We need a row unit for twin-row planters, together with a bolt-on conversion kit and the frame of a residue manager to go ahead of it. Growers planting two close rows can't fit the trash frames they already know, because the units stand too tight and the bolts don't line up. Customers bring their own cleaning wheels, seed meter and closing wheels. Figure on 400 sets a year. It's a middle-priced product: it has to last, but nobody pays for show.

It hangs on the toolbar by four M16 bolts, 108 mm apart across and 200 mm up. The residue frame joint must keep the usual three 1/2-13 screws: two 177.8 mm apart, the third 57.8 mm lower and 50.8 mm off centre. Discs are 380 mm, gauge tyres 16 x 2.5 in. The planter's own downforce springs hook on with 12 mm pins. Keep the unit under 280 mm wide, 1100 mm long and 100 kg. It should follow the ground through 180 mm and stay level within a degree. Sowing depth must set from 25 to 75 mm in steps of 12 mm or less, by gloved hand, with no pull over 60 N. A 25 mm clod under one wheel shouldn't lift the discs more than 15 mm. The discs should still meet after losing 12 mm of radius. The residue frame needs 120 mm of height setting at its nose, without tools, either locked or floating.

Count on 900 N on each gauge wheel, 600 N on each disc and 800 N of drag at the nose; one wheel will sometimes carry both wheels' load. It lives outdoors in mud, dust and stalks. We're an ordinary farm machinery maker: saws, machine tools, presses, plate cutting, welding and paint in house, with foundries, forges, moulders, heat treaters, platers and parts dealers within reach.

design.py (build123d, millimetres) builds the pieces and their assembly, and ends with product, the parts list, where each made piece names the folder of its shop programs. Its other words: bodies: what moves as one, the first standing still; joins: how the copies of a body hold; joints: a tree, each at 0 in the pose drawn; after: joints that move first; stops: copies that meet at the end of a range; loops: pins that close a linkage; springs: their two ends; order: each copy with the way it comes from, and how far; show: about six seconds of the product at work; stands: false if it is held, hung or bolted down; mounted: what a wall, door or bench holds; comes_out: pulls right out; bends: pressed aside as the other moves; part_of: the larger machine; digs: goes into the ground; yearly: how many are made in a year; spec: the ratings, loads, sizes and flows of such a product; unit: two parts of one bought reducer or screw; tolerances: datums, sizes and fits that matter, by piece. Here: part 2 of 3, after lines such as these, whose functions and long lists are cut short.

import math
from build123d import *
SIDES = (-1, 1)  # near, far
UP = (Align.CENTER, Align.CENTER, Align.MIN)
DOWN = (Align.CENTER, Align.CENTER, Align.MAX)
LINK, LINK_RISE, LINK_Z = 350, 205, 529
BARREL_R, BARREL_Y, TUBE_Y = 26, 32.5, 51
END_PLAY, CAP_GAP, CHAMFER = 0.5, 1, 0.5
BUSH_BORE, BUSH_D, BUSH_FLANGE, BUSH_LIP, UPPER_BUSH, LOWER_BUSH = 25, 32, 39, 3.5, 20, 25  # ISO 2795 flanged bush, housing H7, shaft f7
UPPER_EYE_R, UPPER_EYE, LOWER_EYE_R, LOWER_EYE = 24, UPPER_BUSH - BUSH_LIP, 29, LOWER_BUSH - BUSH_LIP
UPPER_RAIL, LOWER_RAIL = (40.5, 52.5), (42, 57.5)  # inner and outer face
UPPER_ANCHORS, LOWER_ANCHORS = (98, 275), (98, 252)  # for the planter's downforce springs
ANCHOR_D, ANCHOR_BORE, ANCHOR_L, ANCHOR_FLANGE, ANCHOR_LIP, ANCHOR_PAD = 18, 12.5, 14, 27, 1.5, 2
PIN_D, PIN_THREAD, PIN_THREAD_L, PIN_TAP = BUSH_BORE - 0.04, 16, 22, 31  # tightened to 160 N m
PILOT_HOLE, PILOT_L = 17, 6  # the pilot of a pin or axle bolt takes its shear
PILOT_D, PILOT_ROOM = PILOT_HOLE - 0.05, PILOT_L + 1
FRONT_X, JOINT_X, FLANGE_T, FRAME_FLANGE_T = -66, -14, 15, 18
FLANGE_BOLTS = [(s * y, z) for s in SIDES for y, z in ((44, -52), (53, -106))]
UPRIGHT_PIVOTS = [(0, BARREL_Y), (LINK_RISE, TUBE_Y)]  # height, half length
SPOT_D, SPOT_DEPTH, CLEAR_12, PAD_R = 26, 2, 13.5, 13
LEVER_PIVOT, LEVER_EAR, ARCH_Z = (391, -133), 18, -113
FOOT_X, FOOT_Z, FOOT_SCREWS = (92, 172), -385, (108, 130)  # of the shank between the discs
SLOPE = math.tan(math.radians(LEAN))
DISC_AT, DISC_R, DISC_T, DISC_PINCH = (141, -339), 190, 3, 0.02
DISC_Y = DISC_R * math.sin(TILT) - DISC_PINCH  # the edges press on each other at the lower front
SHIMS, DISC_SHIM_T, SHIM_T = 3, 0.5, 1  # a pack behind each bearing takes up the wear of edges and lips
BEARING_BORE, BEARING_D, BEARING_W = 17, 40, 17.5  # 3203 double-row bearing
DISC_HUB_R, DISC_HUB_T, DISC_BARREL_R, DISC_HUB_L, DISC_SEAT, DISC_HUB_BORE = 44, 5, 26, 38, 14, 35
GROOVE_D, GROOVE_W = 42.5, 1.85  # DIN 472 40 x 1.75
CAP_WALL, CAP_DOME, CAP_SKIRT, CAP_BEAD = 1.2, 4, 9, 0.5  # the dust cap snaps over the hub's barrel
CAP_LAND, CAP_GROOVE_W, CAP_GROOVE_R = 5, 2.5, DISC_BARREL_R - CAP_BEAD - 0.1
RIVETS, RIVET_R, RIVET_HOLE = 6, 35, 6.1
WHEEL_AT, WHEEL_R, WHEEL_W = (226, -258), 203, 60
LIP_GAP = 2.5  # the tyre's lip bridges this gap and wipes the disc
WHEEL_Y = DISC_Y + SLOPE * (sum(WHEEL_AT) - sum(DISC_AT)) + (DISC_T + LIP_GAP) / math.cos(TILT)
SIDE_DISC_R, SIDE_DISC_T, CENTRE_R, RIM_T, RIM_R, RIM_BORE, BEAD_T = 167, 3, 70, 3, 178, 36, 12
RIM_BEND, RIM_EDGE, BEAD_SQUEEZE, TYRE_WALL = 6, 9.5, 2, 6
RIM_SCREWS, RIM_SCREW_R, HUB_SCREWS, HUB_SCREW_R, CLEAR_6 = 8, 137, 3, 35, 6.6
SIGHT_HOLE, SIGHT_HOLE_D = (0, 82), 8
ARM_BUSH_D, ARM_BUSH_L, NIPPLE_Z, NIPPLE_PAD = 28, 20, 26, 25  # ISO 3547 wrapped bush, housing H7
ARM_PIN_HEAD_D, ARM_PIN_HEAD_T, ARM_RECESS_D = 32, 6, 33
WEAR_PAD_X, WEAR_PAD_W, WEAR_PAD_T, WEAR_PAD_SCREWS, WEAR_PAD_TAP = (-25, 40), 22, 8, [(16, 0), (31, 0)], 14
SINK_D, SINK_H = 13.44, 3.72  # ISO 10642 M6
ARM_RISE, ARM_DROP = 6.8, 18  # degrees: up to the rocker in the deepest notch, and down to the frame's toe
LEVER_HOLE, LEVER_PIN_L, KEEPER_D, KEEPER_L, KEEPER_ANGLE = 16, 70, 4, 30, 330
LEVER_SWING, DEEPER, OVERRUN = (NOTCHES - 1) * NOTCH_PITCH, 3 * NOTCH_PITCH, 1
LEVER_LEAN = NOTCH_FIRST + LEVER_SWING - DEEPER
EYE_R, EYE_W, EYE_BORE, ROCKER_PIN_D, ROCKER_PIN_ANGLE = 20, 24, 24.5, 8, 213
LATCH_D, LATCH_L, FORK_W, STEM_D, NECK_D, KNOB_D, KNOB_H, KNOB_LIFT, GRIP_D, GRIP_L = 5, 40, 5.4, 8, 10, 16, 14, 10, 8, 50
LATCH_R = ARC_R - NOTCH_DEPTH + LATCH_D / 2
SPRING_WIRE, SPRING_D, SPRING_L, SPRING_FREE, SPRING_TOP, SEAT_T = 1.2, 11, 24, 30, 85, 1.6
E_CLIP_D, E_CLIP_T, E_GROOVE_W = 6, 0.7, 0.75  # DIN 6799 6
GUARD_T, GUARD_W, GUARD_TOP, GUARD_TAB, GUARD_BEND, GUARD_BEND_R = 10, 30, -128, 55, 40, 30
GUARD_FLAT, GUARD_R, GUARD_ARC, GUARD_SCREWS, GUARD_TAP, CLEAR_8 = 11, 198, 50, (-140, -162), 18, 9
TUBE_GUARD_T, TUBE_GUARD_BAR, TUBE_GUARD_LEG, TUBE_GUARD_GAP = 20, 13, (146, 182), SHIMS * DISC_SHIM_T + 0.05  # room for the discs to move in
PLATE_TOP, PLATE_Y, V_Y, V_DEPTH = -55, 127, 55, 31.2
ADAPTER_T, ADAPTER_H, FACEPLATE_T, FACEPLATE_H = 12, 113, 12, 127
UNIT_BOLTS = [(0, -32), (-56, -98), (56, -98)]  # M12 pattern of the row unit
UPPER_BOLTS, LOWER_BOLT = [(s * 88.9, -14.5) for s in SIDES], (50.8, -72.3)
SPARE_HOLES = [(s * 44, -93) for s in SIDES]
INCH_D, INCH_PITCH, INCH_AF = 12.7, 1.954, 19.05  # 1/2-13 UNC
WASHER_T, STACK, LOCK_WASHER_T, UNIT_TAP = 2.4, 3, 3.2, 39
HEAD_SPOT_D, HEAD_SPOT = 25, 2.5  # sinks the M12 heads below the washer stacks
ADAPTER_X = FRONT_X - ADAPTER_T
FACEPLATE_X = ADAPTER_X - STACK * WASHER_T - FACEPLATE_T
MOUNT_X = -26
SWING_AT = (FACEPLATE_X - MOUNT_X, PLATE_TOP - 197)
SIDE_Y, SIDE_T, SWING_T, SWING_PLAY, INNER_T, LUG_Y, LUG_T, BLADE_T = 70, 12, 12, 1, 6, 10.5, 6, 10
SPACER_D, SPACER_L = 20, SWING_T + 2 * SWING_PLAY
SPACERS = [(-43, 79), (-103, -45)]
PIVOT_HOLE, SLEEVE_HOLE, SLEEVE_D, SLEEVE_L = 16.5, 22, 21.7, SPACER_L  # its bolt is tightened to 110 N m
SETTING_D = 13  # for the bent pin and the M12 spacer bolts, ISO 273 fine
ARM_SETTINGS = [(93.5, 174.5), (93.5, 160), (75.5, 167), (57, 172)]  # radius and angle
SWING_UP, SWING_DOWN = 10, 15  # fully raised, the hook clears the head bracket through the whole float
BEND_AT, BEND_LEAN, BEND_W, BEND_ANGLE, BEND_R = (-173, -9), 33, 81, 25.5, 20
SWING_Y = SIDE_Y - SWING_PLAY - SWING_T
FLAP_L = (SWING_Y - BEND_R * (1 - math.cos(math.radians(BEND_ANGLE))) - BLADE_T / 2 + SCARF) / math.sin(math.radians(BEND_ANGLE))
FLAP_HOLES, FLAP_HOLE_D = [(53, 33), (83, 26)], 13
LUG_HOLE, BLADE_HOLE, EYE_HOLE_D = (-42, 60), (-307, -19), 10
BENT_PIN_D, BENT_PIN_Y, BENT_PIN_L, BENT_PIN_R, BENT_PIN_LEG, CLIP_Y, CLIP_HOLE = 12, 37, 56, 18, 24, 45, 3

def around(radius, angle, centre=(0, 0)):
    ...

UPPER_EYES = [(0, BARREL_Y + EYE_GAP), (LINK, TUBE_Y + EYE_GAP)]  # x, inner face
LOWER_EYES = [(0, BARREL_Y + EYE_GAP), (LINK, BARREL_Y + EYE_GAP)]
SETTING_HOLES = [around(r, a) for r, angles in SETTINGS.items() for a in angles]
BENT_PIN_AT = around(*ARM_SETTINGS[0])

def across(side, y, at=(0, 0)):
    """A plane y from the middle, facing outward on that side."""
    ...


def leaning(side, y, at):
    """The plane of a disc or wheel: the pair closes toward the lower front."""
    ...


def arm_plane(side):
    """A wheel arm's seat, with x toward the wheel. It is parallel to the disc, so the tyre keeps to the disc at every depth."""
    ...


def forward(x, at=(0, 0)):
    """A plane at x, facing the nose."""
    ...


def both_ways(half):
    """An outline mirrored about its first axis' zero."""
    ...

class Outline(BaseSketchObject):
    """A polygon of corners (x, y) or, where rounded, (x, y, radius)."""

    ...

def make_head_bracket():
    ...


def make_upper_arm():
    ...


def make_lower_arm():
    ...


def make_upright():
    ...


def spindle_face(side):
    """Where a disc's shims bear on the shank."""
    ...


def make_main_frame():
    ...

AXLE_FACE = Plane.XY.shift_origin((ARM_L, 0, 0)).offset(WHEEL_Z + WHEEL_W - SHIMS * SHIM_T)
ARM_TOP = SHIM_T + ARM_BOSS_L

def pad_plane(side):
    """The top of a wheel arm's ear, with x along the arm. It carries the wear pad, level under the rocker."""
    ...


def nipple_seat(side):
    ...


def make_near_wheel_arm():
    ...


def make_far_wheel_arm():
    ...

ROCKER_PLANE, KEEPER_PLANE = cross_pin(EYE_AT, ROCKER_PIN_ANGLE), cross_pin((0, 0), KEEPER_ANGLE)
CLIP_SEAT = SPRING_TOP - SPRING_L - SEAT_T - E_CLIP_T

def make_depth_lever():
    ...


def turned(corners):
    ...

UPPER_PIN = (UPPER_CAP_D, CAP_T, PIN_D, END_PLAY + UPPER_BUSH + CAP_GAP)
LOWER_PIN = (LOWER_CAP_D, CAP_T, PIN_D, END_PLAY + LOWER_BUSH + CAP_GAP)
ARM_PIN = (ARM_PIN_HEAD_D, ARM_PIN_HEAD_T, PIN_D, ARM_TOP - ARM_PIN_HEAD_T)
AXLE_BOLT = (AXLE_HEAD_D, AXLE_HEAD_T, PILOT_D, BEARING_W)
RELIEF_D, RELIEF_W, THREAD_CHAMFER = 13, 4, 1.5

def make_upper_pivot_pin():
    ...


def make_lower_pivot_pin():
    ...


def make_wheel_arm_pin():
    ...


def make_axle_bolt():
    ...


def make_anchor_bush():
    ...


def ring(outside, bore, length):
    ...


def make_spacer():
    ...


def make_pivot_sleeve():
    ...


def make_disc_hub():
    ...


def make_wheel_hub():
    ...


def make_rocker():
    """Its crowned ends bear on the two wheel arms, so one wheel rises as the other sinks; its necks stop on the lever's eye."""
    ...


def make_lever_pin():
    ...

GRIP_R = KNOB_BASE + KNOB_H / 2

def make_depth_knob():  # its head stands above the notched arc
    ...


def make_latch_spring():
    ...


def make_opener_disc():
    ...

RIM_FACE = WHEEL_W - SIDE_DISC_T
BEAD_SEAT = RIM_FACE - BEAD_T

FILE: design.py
def rim_line():
    """The rim's inside, from the centre to the lip, in the xy plane as (radius, height)."""
    t = RIM_T
    with BuildLine() as line:
        FilletPolyline((RIM_BORE / 2, WHEEL_W - t), (CENTRE_R - 7, WHEEL_W - t), (CENTRE_R - 1.5, RIM_FACE - t), (146, RIM_FACE - t), (153, BEAD_SEAT - t),
                       (RIM_R - t - 1, BEAD_SEAT - t), (RIM_R - t, RIM_EDGE), radius=RIM_BEND)
    return line.wire()

def make_wheel_rim():
    inside = rim_line()
    outside = inside.offset_2d(RIM_T, side=Side.LEFT, closed=False)
    with BuildPart() as rim:
        with BuildSketch(Plane.XZ):
            with BuildLine():
                add([inside, outside])
                for end in (inside @ 0, inside @ 1):
                    Line(end, outside.vertices().sort_by_distance(end)[0])
            make_face()
        revolve()
        for radius, count in ((RIM_SCREW_R, RIM_SCREWS), (HUB_SCREW_R, HUB_SCREWS)):
            with PolarLocations(radius, count):
                Hole(CLEAR_6 / 2)
    return rim.part


def make_side_disc():
    with BuildPart() as disc:
        with BuildSketch():
            Circle(SIDE_DISC_R)
            Circle(CENTRE_R, mode=Mode.SUBTRACT)
            with PolarLocations(RIM_SCREW_R, RIM_SCREWS):
                Circle(CLEAR_6 / 2, mode=Mode.SUBTRACT)
            with Locations(SIGHT_HOLE):
                Circle(SIGHT_HOLE_D / 2, mode=Mode.SUBTRACT)
        extrude(amount=SIDE_DISC_T)
    return disc.part


def make_tyre():
    """Hollow, so that it flexes and sheds mud; its inner lip wipes the disc."""
    bead, lip = RIM_FACE + BEAD_SQUEEZE, -LIP_GAP  # the side disc squeezes the bead
    inner, outer = RIM_R + TYRE_WALL, WHEEL_R - TYRE_WALL - 1
    with BuildPart() as tyre:
        add(turned([(RIM_R, RIM_EDGE), (WHEEL_R - 9, 0), (WHEEL_R - 4, lip), (WHEEL_R - 1.5, lip), (WHEEL_R, 2, 6), (WHEEL_R - 1, WHEEL_W - 1, 11), (190, WHEEL_W - 1), (187, WHEEL_W - 3.5),
                    (SIDE_DISC_R + 1, WHEEL_W + 1, 1), (SIDE_DISC_R + 0.5, bead), (155, bead, 1), (157, BEAD_SEAT, 2), (RIM_R - 1, BEAD_SEAT, RIM_BEND + RIM_T)]))
        add(turned([(inner, RIM_EDGE + 4, 4), (outer, 5, 3), (outer, WHEEL_W - 8, 7), (inner, WHEEL_W - 10, 4)]), mode=Mode.SUBTRACT)
    return tyre.part


# ---------------------------------------------------------------- plates, flat on z = 0

def plate(corners, thickness, holes):
    """holes: the centres for each diameter."""
    with BuildPart() as piece:
        with BuildSketch():
            Outline(corners)
            for d, centres in holes.items():
                with Locations(*centres):
                    Circle(d / 2, mode=Mode.SUBTRACT)
        extrude(amount=thickness)
    return piece.part


NOTCHED_TOP = [(V_Y - V_DEPTH, 0), (V_Y, -V_DEPTH, 1), (V_Y + V_DEPTH, 0)]


def adapter_blank():
    half = NOTCHED_TOP + [(PLATE_Y, 0, 2), (PLATE_Y, -56, 3), (89, -ADAPTER_H, 3)]
    return plate(both_ways(half), ADAPTER_T, {CLEAR_12: UNIT_BOLTS + UPPER_BOLTS, INCH_D: [LOWER_BOLT]})


def make_adapter_plate():
    with BuildPart() as adapter:
        add(adapter_blank())
        with Locations(*UNIT_BOLTS):
            Cylinder(HEAD_SPOT_D / 2, HEAD_SPOT, align=UP, mode=Mode.SUBTRACT)
    return adapter.part


def make_faceplate():
    slot = [(PLATE_Y, -7.5, 2), (105, -7.5, 6.9), (105, -21.5, 6.9), (PLATE_Y, -21.5, 2)]
    half = NOTCHED_TOP + [(PLATE_Y, 0, 2), *slot, (PLATE_Y, -V_DEPTH, 3), (91, -FACEPLATE_H, 3), (62, -FACEPLATE_H, 3), (56, -112, 3)]
    return plate(both_ways(half), FACEPLATE_T, {CLEAR_12: [*UPPER_BOLTS, LOWER_BOLT, *SPARE_HOLES]})


SIDE_PLATE = [(MOUNT_X, 157), (-38, 157, 3), (-58, 119, 3), (-49, 101, 18), (-63, 84, 18), (-76, 81, 3), (-98, 39, 30), (-119, -60, 14),
              (-31, -50, 25), (20, -16, 22), (20, 25, 22), (MOUNT_X, 36, 12)]


def make_near_side_plate():
    return plate(SIDE_PLATE, SIDE_T, {PIVOT_HOLE: [(0, 0)], SETTING_D: SPACERS + SETTING_HOLES})


def make_far_side_plate():
    return plate(SIDE_PLATE, SIDE_T, {PIVOT_HOLE: [(0, 0)]})


def make_inner_plate():
    return plate([(-30, 92, 12.5), (-56, 92, 12.5), (-56, 55, 8), (-88, 72, 4), (-119, -60, 14), (-22, -49, 15), (-30, 25, 40)], INNER_T, {SETTING_D: SPACERS + SETTING_HOLES})


def make_lug():
    return plate([(MOUNT_X, 136), (-42, 136, 3), (-54, 120, 8), (-54, 48, 11.5), (-30, 48, 11.5), (-30, 76, 10), (MOUNT_X, 85)], LUG_T, {EYE_HOLE_D: [LUG_HOLE]})


def make_nose_blade():
    return plate([(-228, 85, 2), (-334, 52, 38), (-359, 16, 28), (-260, -121, 2), (-235, -113, 2), (-268, -55), (-293, -17, 60), (-312, 21, 14), (-304, 35, 8),
                  (-287, 33, 2), (-277, 52, 20), (-227, 79, 2)], BLADE_T, {EYE_HOLE_D: [BLADE_HOLE]})


BEND_END = around(BEND_W, BEND_LEAN - 90, BEND_AT)
SWING_TOP, SWING_HEEL = around(98, BEND_LEAN, BEND_AT), around(8.5, BEND_LEAN, BEND_END)
FAR_SWING_ARM = [BEND_AT, (*SWING_TOP, 60), (21, 19, 18), (21, -22, 20), (-122, -22, 14), (*SWING_HEEL, 14), BEND_END]
# The near arm's horn meets the upper spacer and its notch the lower one; its stepped edge spaces the floating heights evenly
(HORN_R, HORN_ANGLE), (NOTCH_R, NOTCH_ANGLE) = [(math.hypot(x, z), math.degrees(math.atan2(z, x))) for x, z in SPACERS]
HORN = HORN_ANGLE + SWING_UP + math.degrees(math.asin(SPACER_D / 2 / HORN_R))
NOTCH_Z = around(NOTCH_R, NOTCH_ANGLE - SWING_DOWN)[1] + SPACER_D / 2
NEAR_SWING_ARM = [BEND_AT, (*SWING_TOP, 15), (*around(HORN_R + 11, HORN), 4), (*around(48, HORN), 15), (21, 19, 18), (21, -22, 20), (-36, -22, 20), (-54, -11, 10),
                  (-72, -22, 8), (-89, -8.5, 8), (-100, NOTCH_Z), (-123, NOTCH_Z, 9), (-120, -32, 30), (*SWING_HEEL, 14), BEND_END]
FLAP = [(0, 0), (42, 4, 60), (FLAP_L, -17), (FLAP_L, 50), (0, BEND_W)]  # along and across, from the end of the bend
ARM_HOLES = [around(*s) for s in ARM_SETTINGS]


def bend_plane():
    """At the start of a swing arm's bend: x toward the nose, y along the bend."""
    return Plane(BEND_AT, x_dir=around(-1, BEND_LEAN), z_dir=(0, 0, 1))


def bend_axis():
    return Axis(bend_plane().from_local_coords((0, 0, -BEND_R)), bend_plane().y_dir)


def swing_arm(outline, pin_holes):
    """Its inner face lies on z = 0, and the flap bends down from it."""
    start = bend_plane()
    with BuildPart() as arm:
        add(plate(outline, SWING_T, {SLEEVE_HOLE: [(0, 0)], **pin_holes}))
        revolve(arm.faces().sort_by(Axis(start.origin, start.x_dir))[-1], bend_axis(), BEND_ANGLE)
        add(plate(FLAP, SWING_T, {FLAP_HOLE_D: FLAP_HOLES}).moved(start.location).rotate(bend_axis(), BEND_ANGLE))
        split(bisect_by=Plane.XY.offset(BLADE_T / 2 - SWING_Y))
    return arm.part


def make_near_swing_arm():
    return swing_arm(NEAR_SWING_ARM, {SETTING_D: ARM_HOLES})


def make_far_swing_arm():
    return swing_arm(FAR_SWING_ARM, {}).mirror(Plane.XY)


def wear_pad_blank():
    return plate([(x, s * WEAR_PAD_W / 2, 3) for x, s in zip(sorted(2 * WEAR_PAD_X), (1, -1, -1, 1))], WEAR_PAD_T, {})


def make_wear_pad():
    with BuildPart() as pad:
        add(wear_pad_blank())
        with Locations((0, 0, WEAR_PAD_T)), Locations(*WEAR_PAD_SCREWS):
            CounterSinkHole(CLEAR_6 / 2, SINK_D / 2, counter_sink_angle=90)
    return pad.part

def tube_guard_blank(top=FOOT_Z):
    """Its slanting edge lies where the discs close to its thickness once all their shims are out; the bar's front corner clears them as well."""
    edge = sum(DISC_AT) + (TUBE_GUARD_T / 2 + TUBE_GUARD_GAP - DISC_Y) / SLOPE
    (front, rear), bar = TUBE_GUARD_LEG, FOOT_Z - TUBE_GUARD_BAR
    return plate([(FOOT_X[0] + 4, top), (FOOT_X[0] + 4, bar, 4), (front, bar, 5), (front, edge - front, 10), (rear, edge - rear, 4), (FOOT_X[1], top)], TUBE_GUARD_T, {})


def make_seed_tube_guard():
    with BuildPart() as guard:
        add(tube_guard_blank())
        with Locations(*[across(1, FOOT_Z, (x, TUBE_GUARD_T / 2)) for x in FOOT_SCREWS]):
            Cylinder(CLEAR_8 / 2, TUBE_GUARD_BAR, align=DOWN, mode=Mode.SUBTRACT)
    return guard.part


def make_guard():
    """The tab lies on z = 0 and runs along x, down the frame's face."""
    with BuildPart() as guard:
        with BuildSketch(Plane.XZ):
            with BuildLine():
                tab = Line((0, GUARD_T / 2), (GUARD_TAB, GUARD_T / 2))
                bend = JernArc(tab @ 1, tab % 1, GUARD_BEND_R + GUARD_T / 2, GUARD_BEND)
                flat = PolarLine(bend @ 1, GUARD_FLAT, GUARD_BEND)
                JernArc(flat @ 1, flat % 1, GUARD_R + GUARD_T / 2, -GUARD_ARC)
            trace(line_width=GUARD_T)
        extrude(amount=GUARD_W / 2, both=True)
        with Locations(*[(GUARD_TOP - z, 0) for z in GUARD_SCREWS]):
            Hole(CLEAR_8 / 2)
    return guard.part


def make_bent_pin():
    """Its tip is at the origin; the shank runs along z and the handle along x."""
    with BuildPart() as pin:
        with BuildLine():
            FilletPolyline((0, 0, 0), (0, 0, BENT_PIN_L + BENT_PIN_R), (BENT_PIN_R + BENT_PIN_LEG, 0, BENT_PIN_L + BENT_PIN_R), radius=BENT_PIN_R)
        with BuildSketch():
            Circle(BENT_PIN_D / 2)
        sweep()
        chamfer([e for f in pin.faces().filter_by(GeomType.PLANE) for e in f.edges()], 1)
        with Locations(Plane.YZ.shift_origin((0, 0, CLIP_Y - BENT_PIN_Y))):
            Cylinder(CLIP_HOLE / 2, 2 * BENT_PIN_D, mode=Mode.SUBTRACT)
    return pin.part


# ---------------------------------------------------------------- bought parts

def hexagon(af, height):
    corner = af / math.sqrt(3)
    with BuildPart() as head:
        with BuildSketch():
            RegularPolygon(corner, 6)
        extrude(amount=height)
        add(turned([(0, 0), (af / 2 - 0.1, 0), (corner + 0.1, af / 16), (corner + 0.1, height - af / 16), (af / 2 - 0.1, height), (0, height)]), mode=Mode.INTERSECT)
    return head.part


def shank(d, length):
    return turned([(0, 0), (d / 2, 0), (d / 2, 0.6 - length), (d / 2 - 0.6, -length), (0, -length)])


def make_hex_bolt(d, length, af, head):
    with BuildPart() as bolt:
        add([hexagon(af, head), shank(d, length)])
    return bolt.part


def make_lock_nut(d, af, height, collar=0):
    with BuildPart() as nut:
        add(hexagon(af, height))
        if collar:
            with Locations((0, 0, height)):
                Cone(0.47 * af, 0.4 * af, collar, align=UP)
        Hole(d / 2)
    return nut.part


def make_button_screw():  # ISO 7380 M6 x 16
    with BuildPart() as screw:
        add([turned([(0, 0), (5.25, 0), (5.25, 1.6, 1.5), (2.4, 3.3), (0, 3.3)]), shank(6, 16)])
        with BuildSketch(Plane.XY.offset(3.3)):
            RegularPolygon(2, 6, major_radius=False)
        extrude(amount=-2, mode=Mode.SUBTRACT)
    return screw.part


def make_countersunk_screw():  # ISO 10642 M6 x 20
    with BuildPart() as screw:
        add([turned([(0, 0), (SINK_D / 2, 0), (3, -SINK_H), (0, -SINK_H)]), shank(6, 20)])
        with BuildSketch():
            RegularPolygon(2, 6, major_radius=False)
        extrude(amount=-2.5, mode=Mode.SUBTRACT)
    return screw.part


def make_grooved_pin(d, length):
    c = d / 10
    return turned([(0, 0), (d / 2 - c, 0), (d / 2, c), (d / 2, length - c), (d / 2 - c, length), (0, length)])


def make_spring_pin(d, wall, length):
    """As fitted: it runs down from z = 0, and its slot faces -y."""
    with BuildPart() as pin:
        Cylinder(d / 2, length, align=DOWN)
        chamfer(pin.edges().filter_by(GeomType.CIRCLE), wall, wall / 2)
        Cylinder(d / 2 - wall, length, align=DOWN, mode=Mode.SUBTRACT)
        Box(0.6 * wall, d, length, align=(Align.CENTER, Align.MAX, Align.MAX), mode=Mode.SUBTRACT)
    return pin.part


def make_flanged_bush(length):
    """The back of its flange lies on z = 0."""
    with BuildPart() as bush:
        add([ring(BUSH_FLANGE, BUSH_BORE, BUSH_LIP), Pos(0, 0, BUSH_LIP - length) * ring(BUSH_D, BUSH_BORE, length)])
        rims = bush.edges().filter_by(GeomType.CIRCLE).group_by(Axis.Z)
        chamfer(rims[0] + rims[-1], 0.6)
    return bush.part


def make_grease_nipple():  # DIN 71412 A, M6
    with BuildPart() as nipple:
        with BuildSketch():
            RegularPolygon(3.5, 6, major_radius=False, rotation=30)
        extrude(amount=3)
        add([shank(6, 5.5), turned([(0, 3), (3, 3), (2.45, 4.4), (2.45, 5.8), (3.25, 6.8), (3.25, 7.9), (1.6, 10.5), (1, 10.5), (1, 10), (0, 10)])])
        with Locations((0, 0, 3)):
            Cylinder(1.25, 8.5, align=DOWN, mode=Mode.SUBTRACT)
    return nipple.part


def make_dust_cap():
    """Its shoulder bears on the hub's end, at z = 0. The bead goes on at 30 degrees and is prised off at 45."""
    r, dome, t, lead = DISC_BARREL_R, BEARING_D / 2, CAP_WALL, CAP_BEAD / math.tan(math.radians(30))
    crest, foot = -CAP_LAND - CAP_BEAD, -CAP_LAND - CAP_GROOVE_W + 0.5
    return turned([(r, -CAP_SKIRT), (r + t, -CAP_SKIRT), (r + t, t, t), (dome + t, t), (dome + t, CAP_DOME, 2), (0, CAP_DOME), (0, CAP_DOME - t), (dome, CAP_DOME - t, 2 - t),
                   (dome, 0), (r, 0), (r, -CAP_LAND), (r - CAP_BEAD, crest), (r - CAP_BEAD, foot + lead), (r, foot)])


def make_rivet():
    grip = DISC_T + DISC_HUB_T
    return turned([(0, 3.6), (5.25, 3.6, 3.5), (5.25, 0), (3, 0), (3, -grip), (5.25, -grip), (5.25, -grip - 3.6, 3.5), (0, -grip - 3.6)])


def make_bearing_ring(seat_d, gap):
    r, land, race = seat_d / 2, 12.8 + gap, 11.3 + gap
    return turned([(r, 0), (land, 0), (land, 3 + gap), (race, 3 + gap), (race, BEARING_W - 3 - gap), (land, BEARING_W - 3 - gap), (land, BEARING_W), (r, BEARING_W)])


def open_ring(outside, bore, thickness, gap):
    with BuildPart() as clip:
        add(ring(outside, bore, thickness))
        Box(gap, outside, 2 * thickness, align=(Align.CENTER, Align.MAX, Align.MIN), mode=Mode.SUBTRACT)
    return clip.part


def make_r_clip():
    wire, length = 2.5, 45
    grip, loop, bend, y = (BENT_PIN_D + wire) / 2 + 0.05, 2.4 * wire, 2 * wire, 3.2 * wire
    x = math.sqrt((grip + bend) ** 2 - y ** 2)
    back = -x - math.sqrt((bend + loop) ** 2 - (y - loop) ** 2)
    f, g = loop / (loop + bend), grip / (grip + bend)
    tip = length + back - loop - wire / 2
    with BuildPart() as clip:
        with BuildLine() as path:
            Line((tip, 0), (back, 0))
            arc = TangentArc((back, 0), (back + f * (-x - back), loop + f * (y - loop)), tangent=(-1, 0))
            for end in ((-g * x, g * y), (g * x, g * y), (x + 0.77 * bend, y - 0.64 * bend)):
                arc = TangentArc(arc @ 1, end, tangent=arc % 1)
        with BuildSketch(Plane((tip, 0, 0), z_dir=(-1, 0, 0))):
            Circle(wire / 2)
        sweep(path=path.line)
    return clip.part


# ---------------------------------------------------------------- places

HEAD = Pos(0, 0, LINK_Z)
UPPER = Pos(0, 0, LINK_Z + LINK_RISE)
UNIT = Pos(LINK, 0, LINK_Z)
SWING = UNIT * Pos(SWING_AT[0], 0, SWING_AT[1])
ARMS = [UNIT * arm_plane(s).location for s in SIDES]
LEVER = UNIT * Pos(LEVER_PIVOT[0], 0, LEVER_PIVOT[1]) * Rot(0, LEVER_LEAN, 0)
ROCKER, KEEPER = LEVER * ROCKER_PLANE.location, LEVER * KEEPER_PLANE.location
DISCS = [UNIT * leaning(s, DISC_Y, DISC_AT).location for s in SIDES]
WHEELS = [UNIT * leaning(s, WHEEL_Y, WHEEL_AT).location for s in SIDES]
PIN = SWING * across(-1, BENT_PIN_Y, BENT_PIN_AT).location * Rot(0, 0, -83)
FLIP = Rot(180, 0, 0)


def out(origin, side, y, at=(0, 0)):
    return origin * across(side, y, at).location


def on_plates(x, at):
    return UNIT * forward(x, (at[0], PLATE_TOP + at[1])).location


def lift(z):
    return Pos(0, 0, z)


if __name__ == "__main__":
    upper_pin, lower_pin, arm_pin, axle_bolt = make_upper_pivot_pin(), make_lower_pivot_pin(), make_wheel_arm_pin(), make_axle_bolt()
    anchor_bush, upper_bush, lower_bush = make_anchor_bush(), make_flanged_bush(UPPER_BUSH), make_flanged_bush(LOWER_BUSH)
    bush, shim, nipple = ring(ARM_BUSH_D, BUSH_BORE, ARM_BUSH_L), ring(35, BUSH_BORE, SHIM_T), make_grease_nipple()
    wear_pad, pad_screw, ears = make_wear_pad(), make_countersunk_screw(), [a * pad_plane(s).location for a, s in zip(ARMS, SIDES)]
    disc, disc_hub, rivet, circlip = make_opener_disc(), make_disc_hub(), make_rivet(), open_ring(GROOVE_D, 34.7, 1.75, 7)
    disc_shim, wheel_shim, dust_cap = ring(24, BEARING_BORE, DISC_SHIM_T), ring(24, BEARING_BORE, SHIM_T), make_dust_cap()
    inner_ring, outer_ring = make_bearing_ring(BEARING_BORE, -0.04), make_bearing_ring(BEARING_D, 0.04)
    tyre, rim, side_disc, wheel_hub = make_tyre(), make_wheel_rim(), make_side_disc(), make_wheel_hub()
    wheel_screw, wheel_nut = make_button_screw(), make_lock_nut(6, 10, 5.2, 1.8)
    flange_bolt, guard_screw, unit_bolt = make_hex_bolt(12, 30, 18, 7.5), make_hex_bolt(8, 25, 13, 5.3), make_hex_bolt(12, 45, 18, 7.5)
    upper_bolt, inch_nut, washer = make_hex_bolt(INCH_D, 44.45, INCH_AF, 7.9), make_lock_nut(INCH_D, INCH_AF, 11.1), ring(27, 13.5, WASHER_T)
    pivot_bolt, pivot_nut, pivot_washer = make_hex_bolt(16, 55, 24, 10), make_lock_nut(16, 24, 14.8, 4.8), ring(30, 17, 3)
    spacer_bolt, spacer_nut = make_hex_bolt(12, 50, 18, 7.5), make_lock_nut(12, 18, 10.8, 3.6)
    lug, sleeve, spacer = make_lug(), make_pivot_sleeve(), make_spacer()
    bearings = [d * lift(DISC_T + DISC_SEAT) for d in DISCS] + [w * lift(WHEEL_W) for w in WHEELS]
    wheel_holes = [w * p for w in WHEELS for p in [*PolarLocations(RIM_SCREW_R, RIM_SCREWS), *[lift(SIDE_DISC_T) * h for h in PolarLocations(HUB_SCREW_R, HUB_SCREWS)]]]
    inner_y = SIDE_Y - SPACER_L - INNER_T

    assembly = Compound(children=[
        HEAD * make_head_bracket(),  # Head bracket-1
        UPPER * make_upper_arm(),  # Upper arm-1
        HEAD * make_lower_arm(),  # Lower arm-1
        UNIT * make_upright(),  # Upright-1
        UNIT * make_main_frame(),  # Main frame-1
        *[out(UPPER, s, y + UPPER_EYE + CAP_GAP, (x, 0)) * upper_pin for x, y in UPPER_EYES for s in SIDES],  # Upper pivot pin, thread lock
        *[out(HEAD, s, y + LOWER_EYE + CAP_GAP, (x, 0)) * lower_pin for x, y in LOWER_EYES for s in SIDES],  # Lower pivot pin, thread lock
        *[out(UPPER, s, y, (x, 0)) * FLIP * upper_bush for x, y in UPPER_EYES for s in SIDES],  # Upper bush
        *[out(HEAD, s, y, (x, 0)) * FLIP * lower_bush for x, y in LOWER_EYES for s in SIDES],  # Lower bush
        *[out(UPPER, s, UPPER_RAIL[1] + ANCHOR_PAD, (x, 0)) * anchor_bush for x in UPPER_ANCHORS for s in SIDES],  # Anchor bush
        *[out(HEAD, s, LOWER_RAIL[1] + ANCHOR_PAD, (x, 0)) * anchor_bush for x in LOWER_ANCHORS for s in SIDES],  # Anchor bush
        *[UNIT * forward(JOINT_X - FLANGE_T + SPOT_DEPTH, p).location * flange_bolt for p in FLANGE_BOLTS],  # Flange bolt, thread lock
        UNIT * forward(JOINT_X, (0, GUARD_TOP)).location * Rot(0, 0, -90) * make_guard(),  # Guard-1
        *[UNIT * forward(JOINT_X - GUARD_T, (0, z)).location * guard_screw for z in GUARD_SCREWS],  # Guard screw, thread lock
        out(UNIT, -1, -TUBE_GUARD_T / 2) * make_seed_tube_guard(),  # Seed tube guard-1
        *[UNIT * Pos(x, 0, FOOT_Z - TUBE_GUARD_BAR) * FLIP * guard_screw for x in FOOT_SCREWS],  # Guard screw, thread lock
        *[d * disc for d in DISCS],  # Opener disc
        *[d * lift(DISC_T) * disc_hub for d in DISCS],  # Disc hub
        *[d * p * lift(DISC_T + DISC_HUB_T) * rivet for d in DISCS for p in PolarLocations(RIVET_R, RIVETS)],  # Rivet
        *[b * lift(BEARING_W + 0.05) * circlip for b in bearings[:2]],  # Circlip
        *[d * lift(DISC_T + DISC_HUB_L) * dust_cap for d in DISCS],  # Dust cap
        *[b * lift((k - SHIMS) * DISC_SHIM_T) * disc_shim for b in bearings[:2] for k in range(SHIMS)],  # Disc shim
        *[b * lift((k - SHIMS) * SHIM_T) * wheel_shim for b in bearings[2:] for k in range(SHIMS)],  # Wheel shim
        *[b * inner_ring for b in bearings],  # Bearing inner ring
        *[b * outer_ring for b in bearings],  # Bearing outer ring
        *[b * lift(BEARING_W) * axle_bolt for b in bearings],  # Axle bolt, thread lock
        ARMS[0] * make_near_wheel_arm(),  # Near wheel arm-1
        ARMS[1] * make_far_wheel_arm(),  # Far wheel arm-1
        *[a * lift(NIPPLE_Z + z) * bush for a in ARMS for z in (-ARM_BUSH_L - 4.5, 4.5)],  # Bush
        *[a * nipple_seat(s).location * nipple for a, s in zip(ARMS, SIDES)],  # Grease nipple
        *[e * wear_pad for e in ears],  # Wear pad
        *[e * Pos(*p, WEAR_PAD_T) * pad_screw for e in ears for p in WEAR_PAD_SCREWS],  # Pad screw, thread lock
        *[a * shim for a in ARMS],  # Shim
        *[a * lift(ARM_TOP - ARM_PIN_HEAD_T) * arm_pin for a in ARMS],  # Wheel arm pin, thread lock
        *[w * tyre for w in WHEELS],  # Tyre
        *[w * rim for w in WHEELS],  # Wheel rim
        *[w * lift(RIM_FACE) * side_disc for w in WHEELS],  # Side disc
        *[w * lift(WHEEL_W) * wheel_hub for w in WHEELS],  # Wheel hub
        *[p * lift(WHEEL_W) * wheel_screw for p in wheel_holes],  # Wheel screw
        *[p * lift(RIM_FACE - RIM_T) * FLIP * wheel_nut for p in wheel_holes],  # Wheel nut
        LEVER * make_depth_lever(),  # Depth lever-1
        KEEPER * Rot(0, 90, 0) * make_lever_pin(),  # Lever pin-1
        KEEPER * lift(KEEPER_L / 2) * make_spring_pin(KEEPER_D, 0.8, KEEPER_L),  # Keeper pin-1
        ROCKER * Rot(0, 90, 0) * make_rocker(),  # Rocker-1
        ROCKER * lift(EYE_R) * make_spring_pin(ROCKER_PIN_D, 1.5, 2 * EYE_R),  # Rocker pin-1
        LEVER * make_depth_knob(),  # Depth knob-1
        out(LEVER, -1, -GRIP_L / 2, (0, GRIP_R)) * make_grooved_pin(GRIP_D, GRIP_L),  # Grip pin-1
        out(LEVER, -1, LATCH_L / 2, (0, LATCH_R)) * Rot(0, 0, 180) * make_spring_pin(LATCH_D, 1, LATCH_L),  # Latch pin-1
        LEVER * lift(SPRING_TOP - SPRING_L) * make_latch_spring(),  # Latch spring-1
        LEVER * lift(CLIP_SEAT + E_CLIP_T) * ring(16, 8.4, SEAT_T),  # Spring seat-1
        LEVER * lift(CLIP_SEAT) * open_ring(12, E_CLIP_D, E_CLIP_T, 5.26),  # E-clip-1
        UNIT * Plane.YZ.offset(ADAPTER_X).location * Pos(0, PLATE_TOP) * make_adapter_plate(),  # Adapter plate-1
        *[on_plates(ADAPTER_X + HEAD_SPOT, p) * unit_bolt for p in UNIT_BOLTS],  # Adapter screw, thread lock
        *[on_plates(ADAPTER_X - k * WASHER_T, p) * washer for p in [*UPPER_BOLTS, LOWER_BOLT] for k in range(STACK)],  # Flat washer
        *[on_plates(FACEPLATE_X, p) * upper_bolt for p in UPPER_BOLTS],  # Upper bolt
        *[on_plates(FRONT_X, p) * FLIP * inch_nut for p in UPPER_BOLTS],  # Lock nut
        on_plates(FACEPLATE_X, LOWER_BOLT) * open_ring(22.1, 13, LOCK_WASHER_T, 1),  # Lock washer-1
        on_plates(FACEPLATE_X - LOCK_WASHER_T, LOWER_BOLT) * make_hex_bolt(INCH_D, 38.1, INCH_AF, 7.9),  # Lower bolt-1
        UNIT * Plane.YZ.offset(FACEPLATE_X).location * Pos(0, PLATE_TOP) * make_faceplate(),  # Faceplate-1
        out(SWING, -1, SIDE_Y) * make_near_side_plate(),  # Near side plate-1
        out(SWING, -1, -SIDE_Y - SIDE_T) * make_far_side_plate(),  # Far side plate-1
        *[out(SWING, -1, y) * lug for y in (LUG_Y, -LUG_Y - LUG_T)],  # Lug
        out(SWING, -1, SWING_Y) * make_near_swing_arm(),  # Near swing arm-1
        out(SWING, -1, -SWING_Y) * make_far_swing_arm(),  # Far swing arm-1
        out(SWING, -1, -BLADE_T / 2) * make_nose_blade(),  # Nose blade-1
        *[out(SWING, s, SIDE_Y - SLEEVE_L) * sleeve for s in SIDES],  # Pivot sleeve
        *[out(SWING, s, SIDE_Y - SLEEVE_L - 3) * pivot_washer for s in SIDES],  # Pivot washer
        *[out(SWING, s, SIDE_Y - SLEEVE_L - 3) * FLIP * pivot_bolt for s in SIDES],  # Pivot bolt
        *[out(SWING, s, SIDE_Y + SIDE_T) * pivot_nut for s in SIDES],  # Pivot nut
        out(SWING, -1, inner_y) * make_inner_plate(),  # Inner plate-1

        *[out(SWING, -1, SIDE_Y - SPACER_L, p) * spacer for p in SPACERS],  # Spacer
        *[out(SWING, -1, SIDE_Y + SIDE_T, p) * spacer_bolt for p in SPACERS],  # Spacer bolt
        *[out(SWING, -1, inner_y, p) * FLIP * spacer_nut for p in SPACERS],  # Spacer nut
        PIN * make_bent_pin(),  # Bent pin-1
        PIN * lift(CLIP_Y - BENT_PIN_Y) * make_r_clip(),  # R-clip-1
    ])

X, Y, Z = [1, 0, 0], [0, 1, 0], [0, 0, 1]
FRONT, NEAR = [-1, 0, 0], [0, -1, 0]
GREEN, BLACK, GREY, DARK = "#0b9a10 paint", "#28282a paint", "#7b7b7e paint", "#444446 paint"
IRON, PLATE, ALLOY, BAR, WEAR = "ductile iron", "mild steel S235", "alloy steel 42CrMo4", "free-cutting steel 11SMnPb30", "wear steel 450 HB"
SINTERED = "sintered bronze SINT-A50, oil-soaked"
RADIAL = [math.sin(math.radians(LEVER_LEAN)), 0, math.cos(math.radians(LEVER_LEAN))]
NAMES = ("Near", "Far")
DEPTH_RANGE, HANGING = [-DEEPER - OVERRUN, LEVER_SWING - DEEPER + OVERRUN], {f"{n} arm": ARM_DROP for n in NAMES}
UPPER_PIVOT, LOWER_PIVOT, WHEEL_PIVOT, AXLE, GUARD_SCREW, PAD_SCREW, FLANGE_BOLT, ADAPTER_SCREW = (
    f"{n}, thread lock" for n in ("Upper pivot pin", "Lower pivot pin", "Wheel arm pin", "Axle bolt", "Guard screw", "Pad screw", "Flange bolt", "Adapter screw"))


def m16(face, start=PILOT_ROOM, end=PIN_TAP, male=False):
    return {"male": male, "d": PIN_THREAD, "pitch": 2, "from": list(face.offset(-start).origin), "to": list(face.offset(-end).origin)}


THREADS = {
    **{name: [m16(Plane.XY, length + PILOT_L + RELIEF_W, length + PILOT_L + PIN_THREAD_L, male=True)]
       for name, (*_, length) in ((UPPER_PIVOT, UPPER_PIN), (LOWER_PIVOT, LOWER_PIN), (WHEEL_PIVOT, ARM_PIN), (AXLE, AXLE_BOLT))},
    "Head bracket": [m16(across(s, BARREL_Y, (0, z))) for s in SIDES for z in (0, LINK_RISE)],
    "Upright": [m16(across(s, y, (0, z))) for s in SIDES for z, y in UPRIGHT_PIVOTS],
    "Main frame": [m16(seat(s)) for s in SIDES for seat in (arm_plane, spindle_face)],
    **{f"{n} wheel arm": [m16(AXLE_FACE)] for n in NAMES}}


def made(finish, material, *names):
    return {n: {"folder": n.split(",")[0].lower().replace(" ", "_"), "material": material, "finish": finish, **({"threads": THREADS[n]} if n in THREADS else {})} for n in names}


def bought(name, grams, material="steel", finish="zinc steel", **more):
    return {"bought": name, "material": material, "finish": finish, "grams": grams, **more}


def inch_thread(length):
    return [{"male": length < 0, "d": INCH_D, "pitch": INCH_PITCH, "from": [0, 0, 0], "to": [0, 0, length]}]


def copies(name, *numbers):
    return [f"{name}-{n}" for n in numbers]


def nth(name, k, count=1):
    """The copies of the near (k = 0) or far (k = 1) disc, wheel or arm."""
    return copies(name, *range(k * count + 1, (k + 1) * count + 1))


def at(place):
    return list(place.position)


def axle(place, way=1):
    return list(Plane(place).z_dir * way)


def put(names, way=None, travel=60):
    return {"put": names, "from": way, "travel": travel} if way else {"put": names}


def from_both_sides(name, first, last, travel=80):
    return [put(copies(name, *range(first + k, last + 1, 2)), [0, s, 0], travel) for k, s in enumerate(SIDES)]


def hinge(name, on, moves, place, axis=NEAR, **more):
    return {"name": name, "type": "hinge", "on": on, "moves": moves, "at": at(place), "axis": axis, **more}


def rolled(angle):
    return {f"{n} {p}": angle for n in NAMES for p in ("disc", "wheel")}


def bearing(k):
    return nth("Bearing inner ring", k) + nth("Bearing outer ring", k)


def disc_steps(k):
    way = axle(DISCS[k])
    steps = [put(nth("Opener disc", k)), put(nth("Disc hub", k), way), put(nth("Rivet", k, RIVETS), way), put(bearing(k), way), put(nth("Circlip", k), way)]
    return [{"group": f"disc {k + 1}", "steps": steps}, *[put([c], way) for c in nth("Disc shim", k, SHIMS)], put([f"@disc {k + 1}"], way, 100),
            put(nth(AXLE, k), way), put(nth("Dust cap", k), way)]


def wheel_steps(k):
    way, inward, screws = axle(WHEELS[k]), axle(WHEELS[k], -1), RIM_SCREWS + HUB_SCREWS
    first, second = nth("Bush", k, 2)
    nipple = put(nth("Grease nipple", k), axle(ARMS[k] * nipple_seat(SIDES[k]).location))
    return [{"group": f"wheel arm {k + 1}", "steps": [put([f"{NAMES[k]} wheel arm-1"]), put([first], inward), put([second], way), nipple,
                                                      put(nth("Wear pad", k), Z), put(nth(PAD_SCREW, k, 2), Z)]},
            put(nth("Shim", k), way), put([f"@wheel arm {k + 1}"], way, 100), put(nth(WHEEL_PIVOT, k), way, 100), *[put([c], way) for c in nth("Wheel shim", k, SHIMS)],
            {"group": f"wheel {k + 1}", "steps": [put(nth("Wheel hub", k)), put(bearing(k + 2), inward), put(nth("Wheel rim", k), inward), put(nth("Tyre", k), way, 80), put(nth("Side disc", k), way),
                                                  put(nth("Wheel screw", k, screws), way), put(nth("Wheel nut", k, screws), inward, 80)]},
            put([f"@wheel {k + 1}"], way, 120), put(nth(AXLE, k + 2), way)]


def link_steps(k, name, pin):
    steps = [put([f"{name} arm-1"]), *[put(copies(f"{name} bush", j + 1, j + 3), [0, -s, 0], 30) for j, s in enumerate(SIDES)],
             *from_both_sides("Anchor bush", 4 * k + 1, 4 * k + 4)]
    return [{"group": name, "steps": steps}, put([f"@{name}"], FRONT, 150), *from_both_sides(pin, 3, 4)]


product = {
    "name": "Twin row planter unit with conversion kit and residue manager frame",
    "yearly": 400,
    "pieces": {
        **made(GREY, IRON, "Head bracket"),
        **made(GREEN, IRON, "Upper arm", "Lower arm", "Main frame", "Near wheel arm", "Far wheel arm", "Depth lever"),
        **made(DARK, IRON, "Upright"),
        **made("zinc steel", "case-hardening steel 16MnCr5", "Rocker"),
        **made("zinc flake", "steel C45", "Wear pad"),
        **made("nickel", ALLOY, UPPER_PIVOT, LOWER_PIVOT, WHEEL_PIVOT),
        **made("zinc steel", BAR, "Anchor bush", "Spacer", "Pivot sleeve"),
        **made("black zinc flake", ALLOY, AXLE),
        **made(DARK, WEAR, "Opener disc", "Seed tube guard"),
        **made(DARK, BAR, "Disc hub"),
        **made(GREY, BAR, "Wheel hub"),
        **made(GREY, "structural steel S355", "Wheel rim"),
        **made(GREY, "steel DC01", "Side disc"),
        **made("zinc steel", PLATE, "Bent pin"),
        **made(GREEN, BAR, "Depth knob", "Lever pin"),
        **made("stainless steel", "stainless steel 304", "Latch spring"),
        **made("#d8d020 paint", WEAR, "Guard"),
        **made("#8b96a8 paint", PLATE, "Adapter plate"),
        **made(BLACK, PLATE, "Faceplate", "Near side plate", "Far side plate", "Lug", "Near swing arm", "Far swing arm", "Nose blade", "Inner plate"),
        "Tyre": bought("semi-pneumatic planter gauge wheel tyre 16 x 2.5, with wiper lip", 1620, "rubber EPDM", "#87878a rubber"),
        "Upper bush": bought("flanged sintered bush 25 x 32 x 20, flange 39 x 3.5", 50, SINTERED, "bronze"),
        "Lower bush": bought("flanged sintered bush 25 x 32 x 25, flange 39 x 3.5", 61, SINTERED, "bronze"),
        "Bush": bought("wrapped bronze bush with grease pockets 25 x 28 x 20, ISO 3547", 21, "phosphor bronze", "bronze"),
        "Grease nipple": bought("grease nipple M6, DIN 71412 A, straight", 3.1, threads=[{"male": True, "d": 6, "pitch": 1, "from": [0, 0, 0], "to": [0, 0, -5.5]}]),
        "Dust cap": bought("snap-on dust cap for a 52 mm opener disc hub", 4.6, "LDPE", "black plastic"),
        "Shim": bought("shim ring 25 x 35 x 1, steel, DIN 988", 3.7),
        "Disc shim": bought("shim ring 17 x 24 x 0.5, steel, DIN 988", 0.9),
        "Wheel shim": bought("shim ring 17 x 24 x 1, steel, DIN 988", 1.8),
        "Keeper pin": bought("slotted spring pin ISO 8752 4 x 30, heavy duty, 11.24 kN", 1.8, "spring steel", "zinc flake"),
        "Grip pin": bought("centre-grooved pin ISO 8742 8 x 50", 19),
        "Rocker pin": bought("slotted spring pin ISO 8752 8 x 40, heavy duty, 42.76 kN", 8.9, "spring steel", "zinc flake"),
        "Latch pin": bought("slotted spring pin ISO 8752 5 x 40, heavy duty, 17.54 kN", 3.7, "spring steel", "zinc flake"),
        "Bearing inner ring": bought("sealed double-row ball bearing 3203-2RS, 17 x 40 x 17.5", 35, "bearing steel", "steel"),
        "Bearing outer ring": bought("sealed double-row ball bearing 3203-2RS, 17 x 40 x 17.5", 61, "bearing steel", "steel"),
        "Circlip": bought("bore circlip DIN 472 40 x 1.75, groove 42.5 x 1.85", 5, "spring steel", "blackened spring steel", flexible=True),
        "R-clip": bought("R-clip 2.5 mm, for 9 to 13 mm pin, DIN11024, zinc-plated", 4, "spring steel", flexible=True),
        "Upper bolt": bought("hex head cap screw 1/2-13 x 1-3/4, Grade 5", 59, threads=inch_thread(-44.45)),
        "Lower bolt": bought("hex head cap screw 1/2-13 x 1-1/2, Grade 5", 53, threads=inch_thread(-38.1)),
        "Lock nut": bought("hex lock nut 1/2-13, Grade A", 16, threads=inch_thread(11.1)),
        "Flat washer": bought("flat washer 1/2 in SAE, 13.5 x 27 x 2.4", 8),
        "Lock washer": bought("split lock washer 1/2 in, 13 x 22.1 x 3.2", 6, "spring steel"),
        "Wheel screw": {"bought": "ISO7380 M6x16", "finish": "black zinc flake"},
        **{name: {"bought": part, "finish": "zinc steel"} for name, part in {
            FLANGE_BOLT: "ISO4017 M12x30", GUARD_SCREW: "ISO4017 M8x25", PAD_SCREW: "ISO10642 M6x20", ADAPTER_SCREW: "ISO4017 M12x45", "Wheel nut": "ISO7040 M6",
            "Pivot bolt": "ISO4017 M16x55", "Pivot washer": "ISO7089 M16", "Pivot nut": "ISO7040 M16", "Spacer bolt": "ISO4017 M12x50", "Spacer nut": "ISO7040 M12",
            "Spring seat": "ISO7089 M8", "Rivet": "RIVET 6x8", "E-clip": "DIN6799 6"}.items()}},
    "bodies": {
        "head": ["Head bracket-1", *copies(UPPER_PIVOT, 1, 2), *copies(LOWER_PIVOT, 1, 2)],
        "upper arm": ["Upper arm-1", *nth("Upper bush", 0, 4), *nth("Anchor bush", 0, 4)],
        "lower arm": ["Lower arm-1", *nth("Lower bush", 0, 4), *nth("Anchor bush", 1, 4)],
        "unit": ["Upright-1", "Main frame-1", "Guard-1", "Seed tube guard-1", "Adapter plate-1", "Faceplate-1", "Near side plate-1", "Far side plate-1", "Inner plate-1",
                 "Lock washer-1", "Lower bolt-1", *copies(UPPER_PIVOT, 3, 4), *copies(LOWER_PIVOT, 3, 4), *nth(ADAPTER_SCREW, 0, 3), *nth("Flat washer", 0, 9),
                 *nth(FLANGE_BOLT, 0, 4), *nth(GUARD_SCREW, 0, 4), *nth("Disc shim", 0, 2 * SHIMS),
                 *[c for n in ("Shim", WHEEL_PIVOT, "Bearing inner ring", AXLE, "Upper bolt", "Lock nut", "Lug", "Pivot sleeve",
                               "Pivot washer", "Pivot bolt", "Pivot nut", "Spacer", "Spacer bolt", "Spacer nut") for c in copies(n, 1, 2)]],
        **{f"{n} disc": [*nth("Opener disc", k), *nth("Disc hub", k), *nth("Rivet", k, RIVETS), *nth("Circlip", k), *nth("Bearing outer ring", k), *nth("Dust cap", k)]
           for k, n in enumerate(NAMES)},
        **{f"{n} arm": [f"{n} wheel arm-1", *nth("Bush", k, 2), *nth("Grease nipple", k), *nth("Wear pad", k), *nth(PAD_SCREW, k, 2), *nth("Wheel shim", k, SHIMS),
                        *nth("Bearing inner ring", k + 2), *nth(AXLE, k + 2)] for k, n in enumerate(NAMES)},
        **{f"{n} wheel": [*nth("Tyre", k), *nth("Wheel rim", k), *nth("Side disc", k), *nth("Wheel hub", k), *nth("Bearing outer ring", k + 2),
                          *nth("Wheel screw", k, RIM_SCREWS + HUB_SCREWS), *nth("Wheel nut", k, RIM_SCREWS + HUB_SCREWS)] for k, n in enumerate(NAMES)},
        "lever": ["Depth lever-1", "Lever pin-1", "Keeper pin-1", "Rocker pin-1", "Latch spring-1"],
        "rocker": ["Rocker-1"],
        "knob": ["Depth knob-1", "Latch pin-1", "Grip pin-1", "Spring seat-1", "E-clip-1"],
        "swing frame": ["Near swing arm-1", "Far swing arm-1", "Nose blade-1"],
        "pin": ["Bent pin-1"],
        "clip": ["R-clip-1"]},
    "joins": [
        *[[c, "Faceplate-1", "weld"] for c in ("Near side plate-1", "Far side plate-1", "Lug-1", "Lug-2")],  # 6 mm MIG fillets, beads left off
        *[[f"{n} swing arm-1", "Nose blade-1", "weld"] for n in NAMES],
        # Bushes, grooved pins and spring pins are sold oversize, and are drawn at the size of their holes
        *[[c, f"{n} arm-1", "press"] for k, n in enumerate(("Upper", "Lower")) for c in nth(f"{n} bush", 0, 4) + nth("Anchor bush", k, 4)],
        *[[c, f"{n} wheel arm-1", "press"] for k, n in enumerate(NAMES) for c in nth("Bush", k, 2)],
        *[[f"Dust cap-{k}", f"Disc hub-{k}", "snap"] for k in (1, 2)],
        *[[f"Tyre-{k}", f"Wheel rim-{k}", "clamp"] for k in (1, 2)],  # a split wheel: the screws draw the side disc onto the tyre's bead
        *[[f"Bearing outer ring-{k + 1}", hub, "press"] for k, hub in enumerate(copies("Disc hub", 1, 2) + copies("Wheel hub", 1, 2))],
        *[[c, hub, "stake"] for k in (0, 1) for hub in nth("Disc hub", k) for c in nth("Rivet", k, RIVETS)],
        *[["Keeper pin-1", c, "press"] for c in ("Lever pin-1", "Depth lever-1")],
        ["Rocker pin-1", "Depth lever-1", "press"], ["Grip pin-1", "Depth knob-1", "press"], ["Latch pin-1", "Depth knob-1", "press"]],
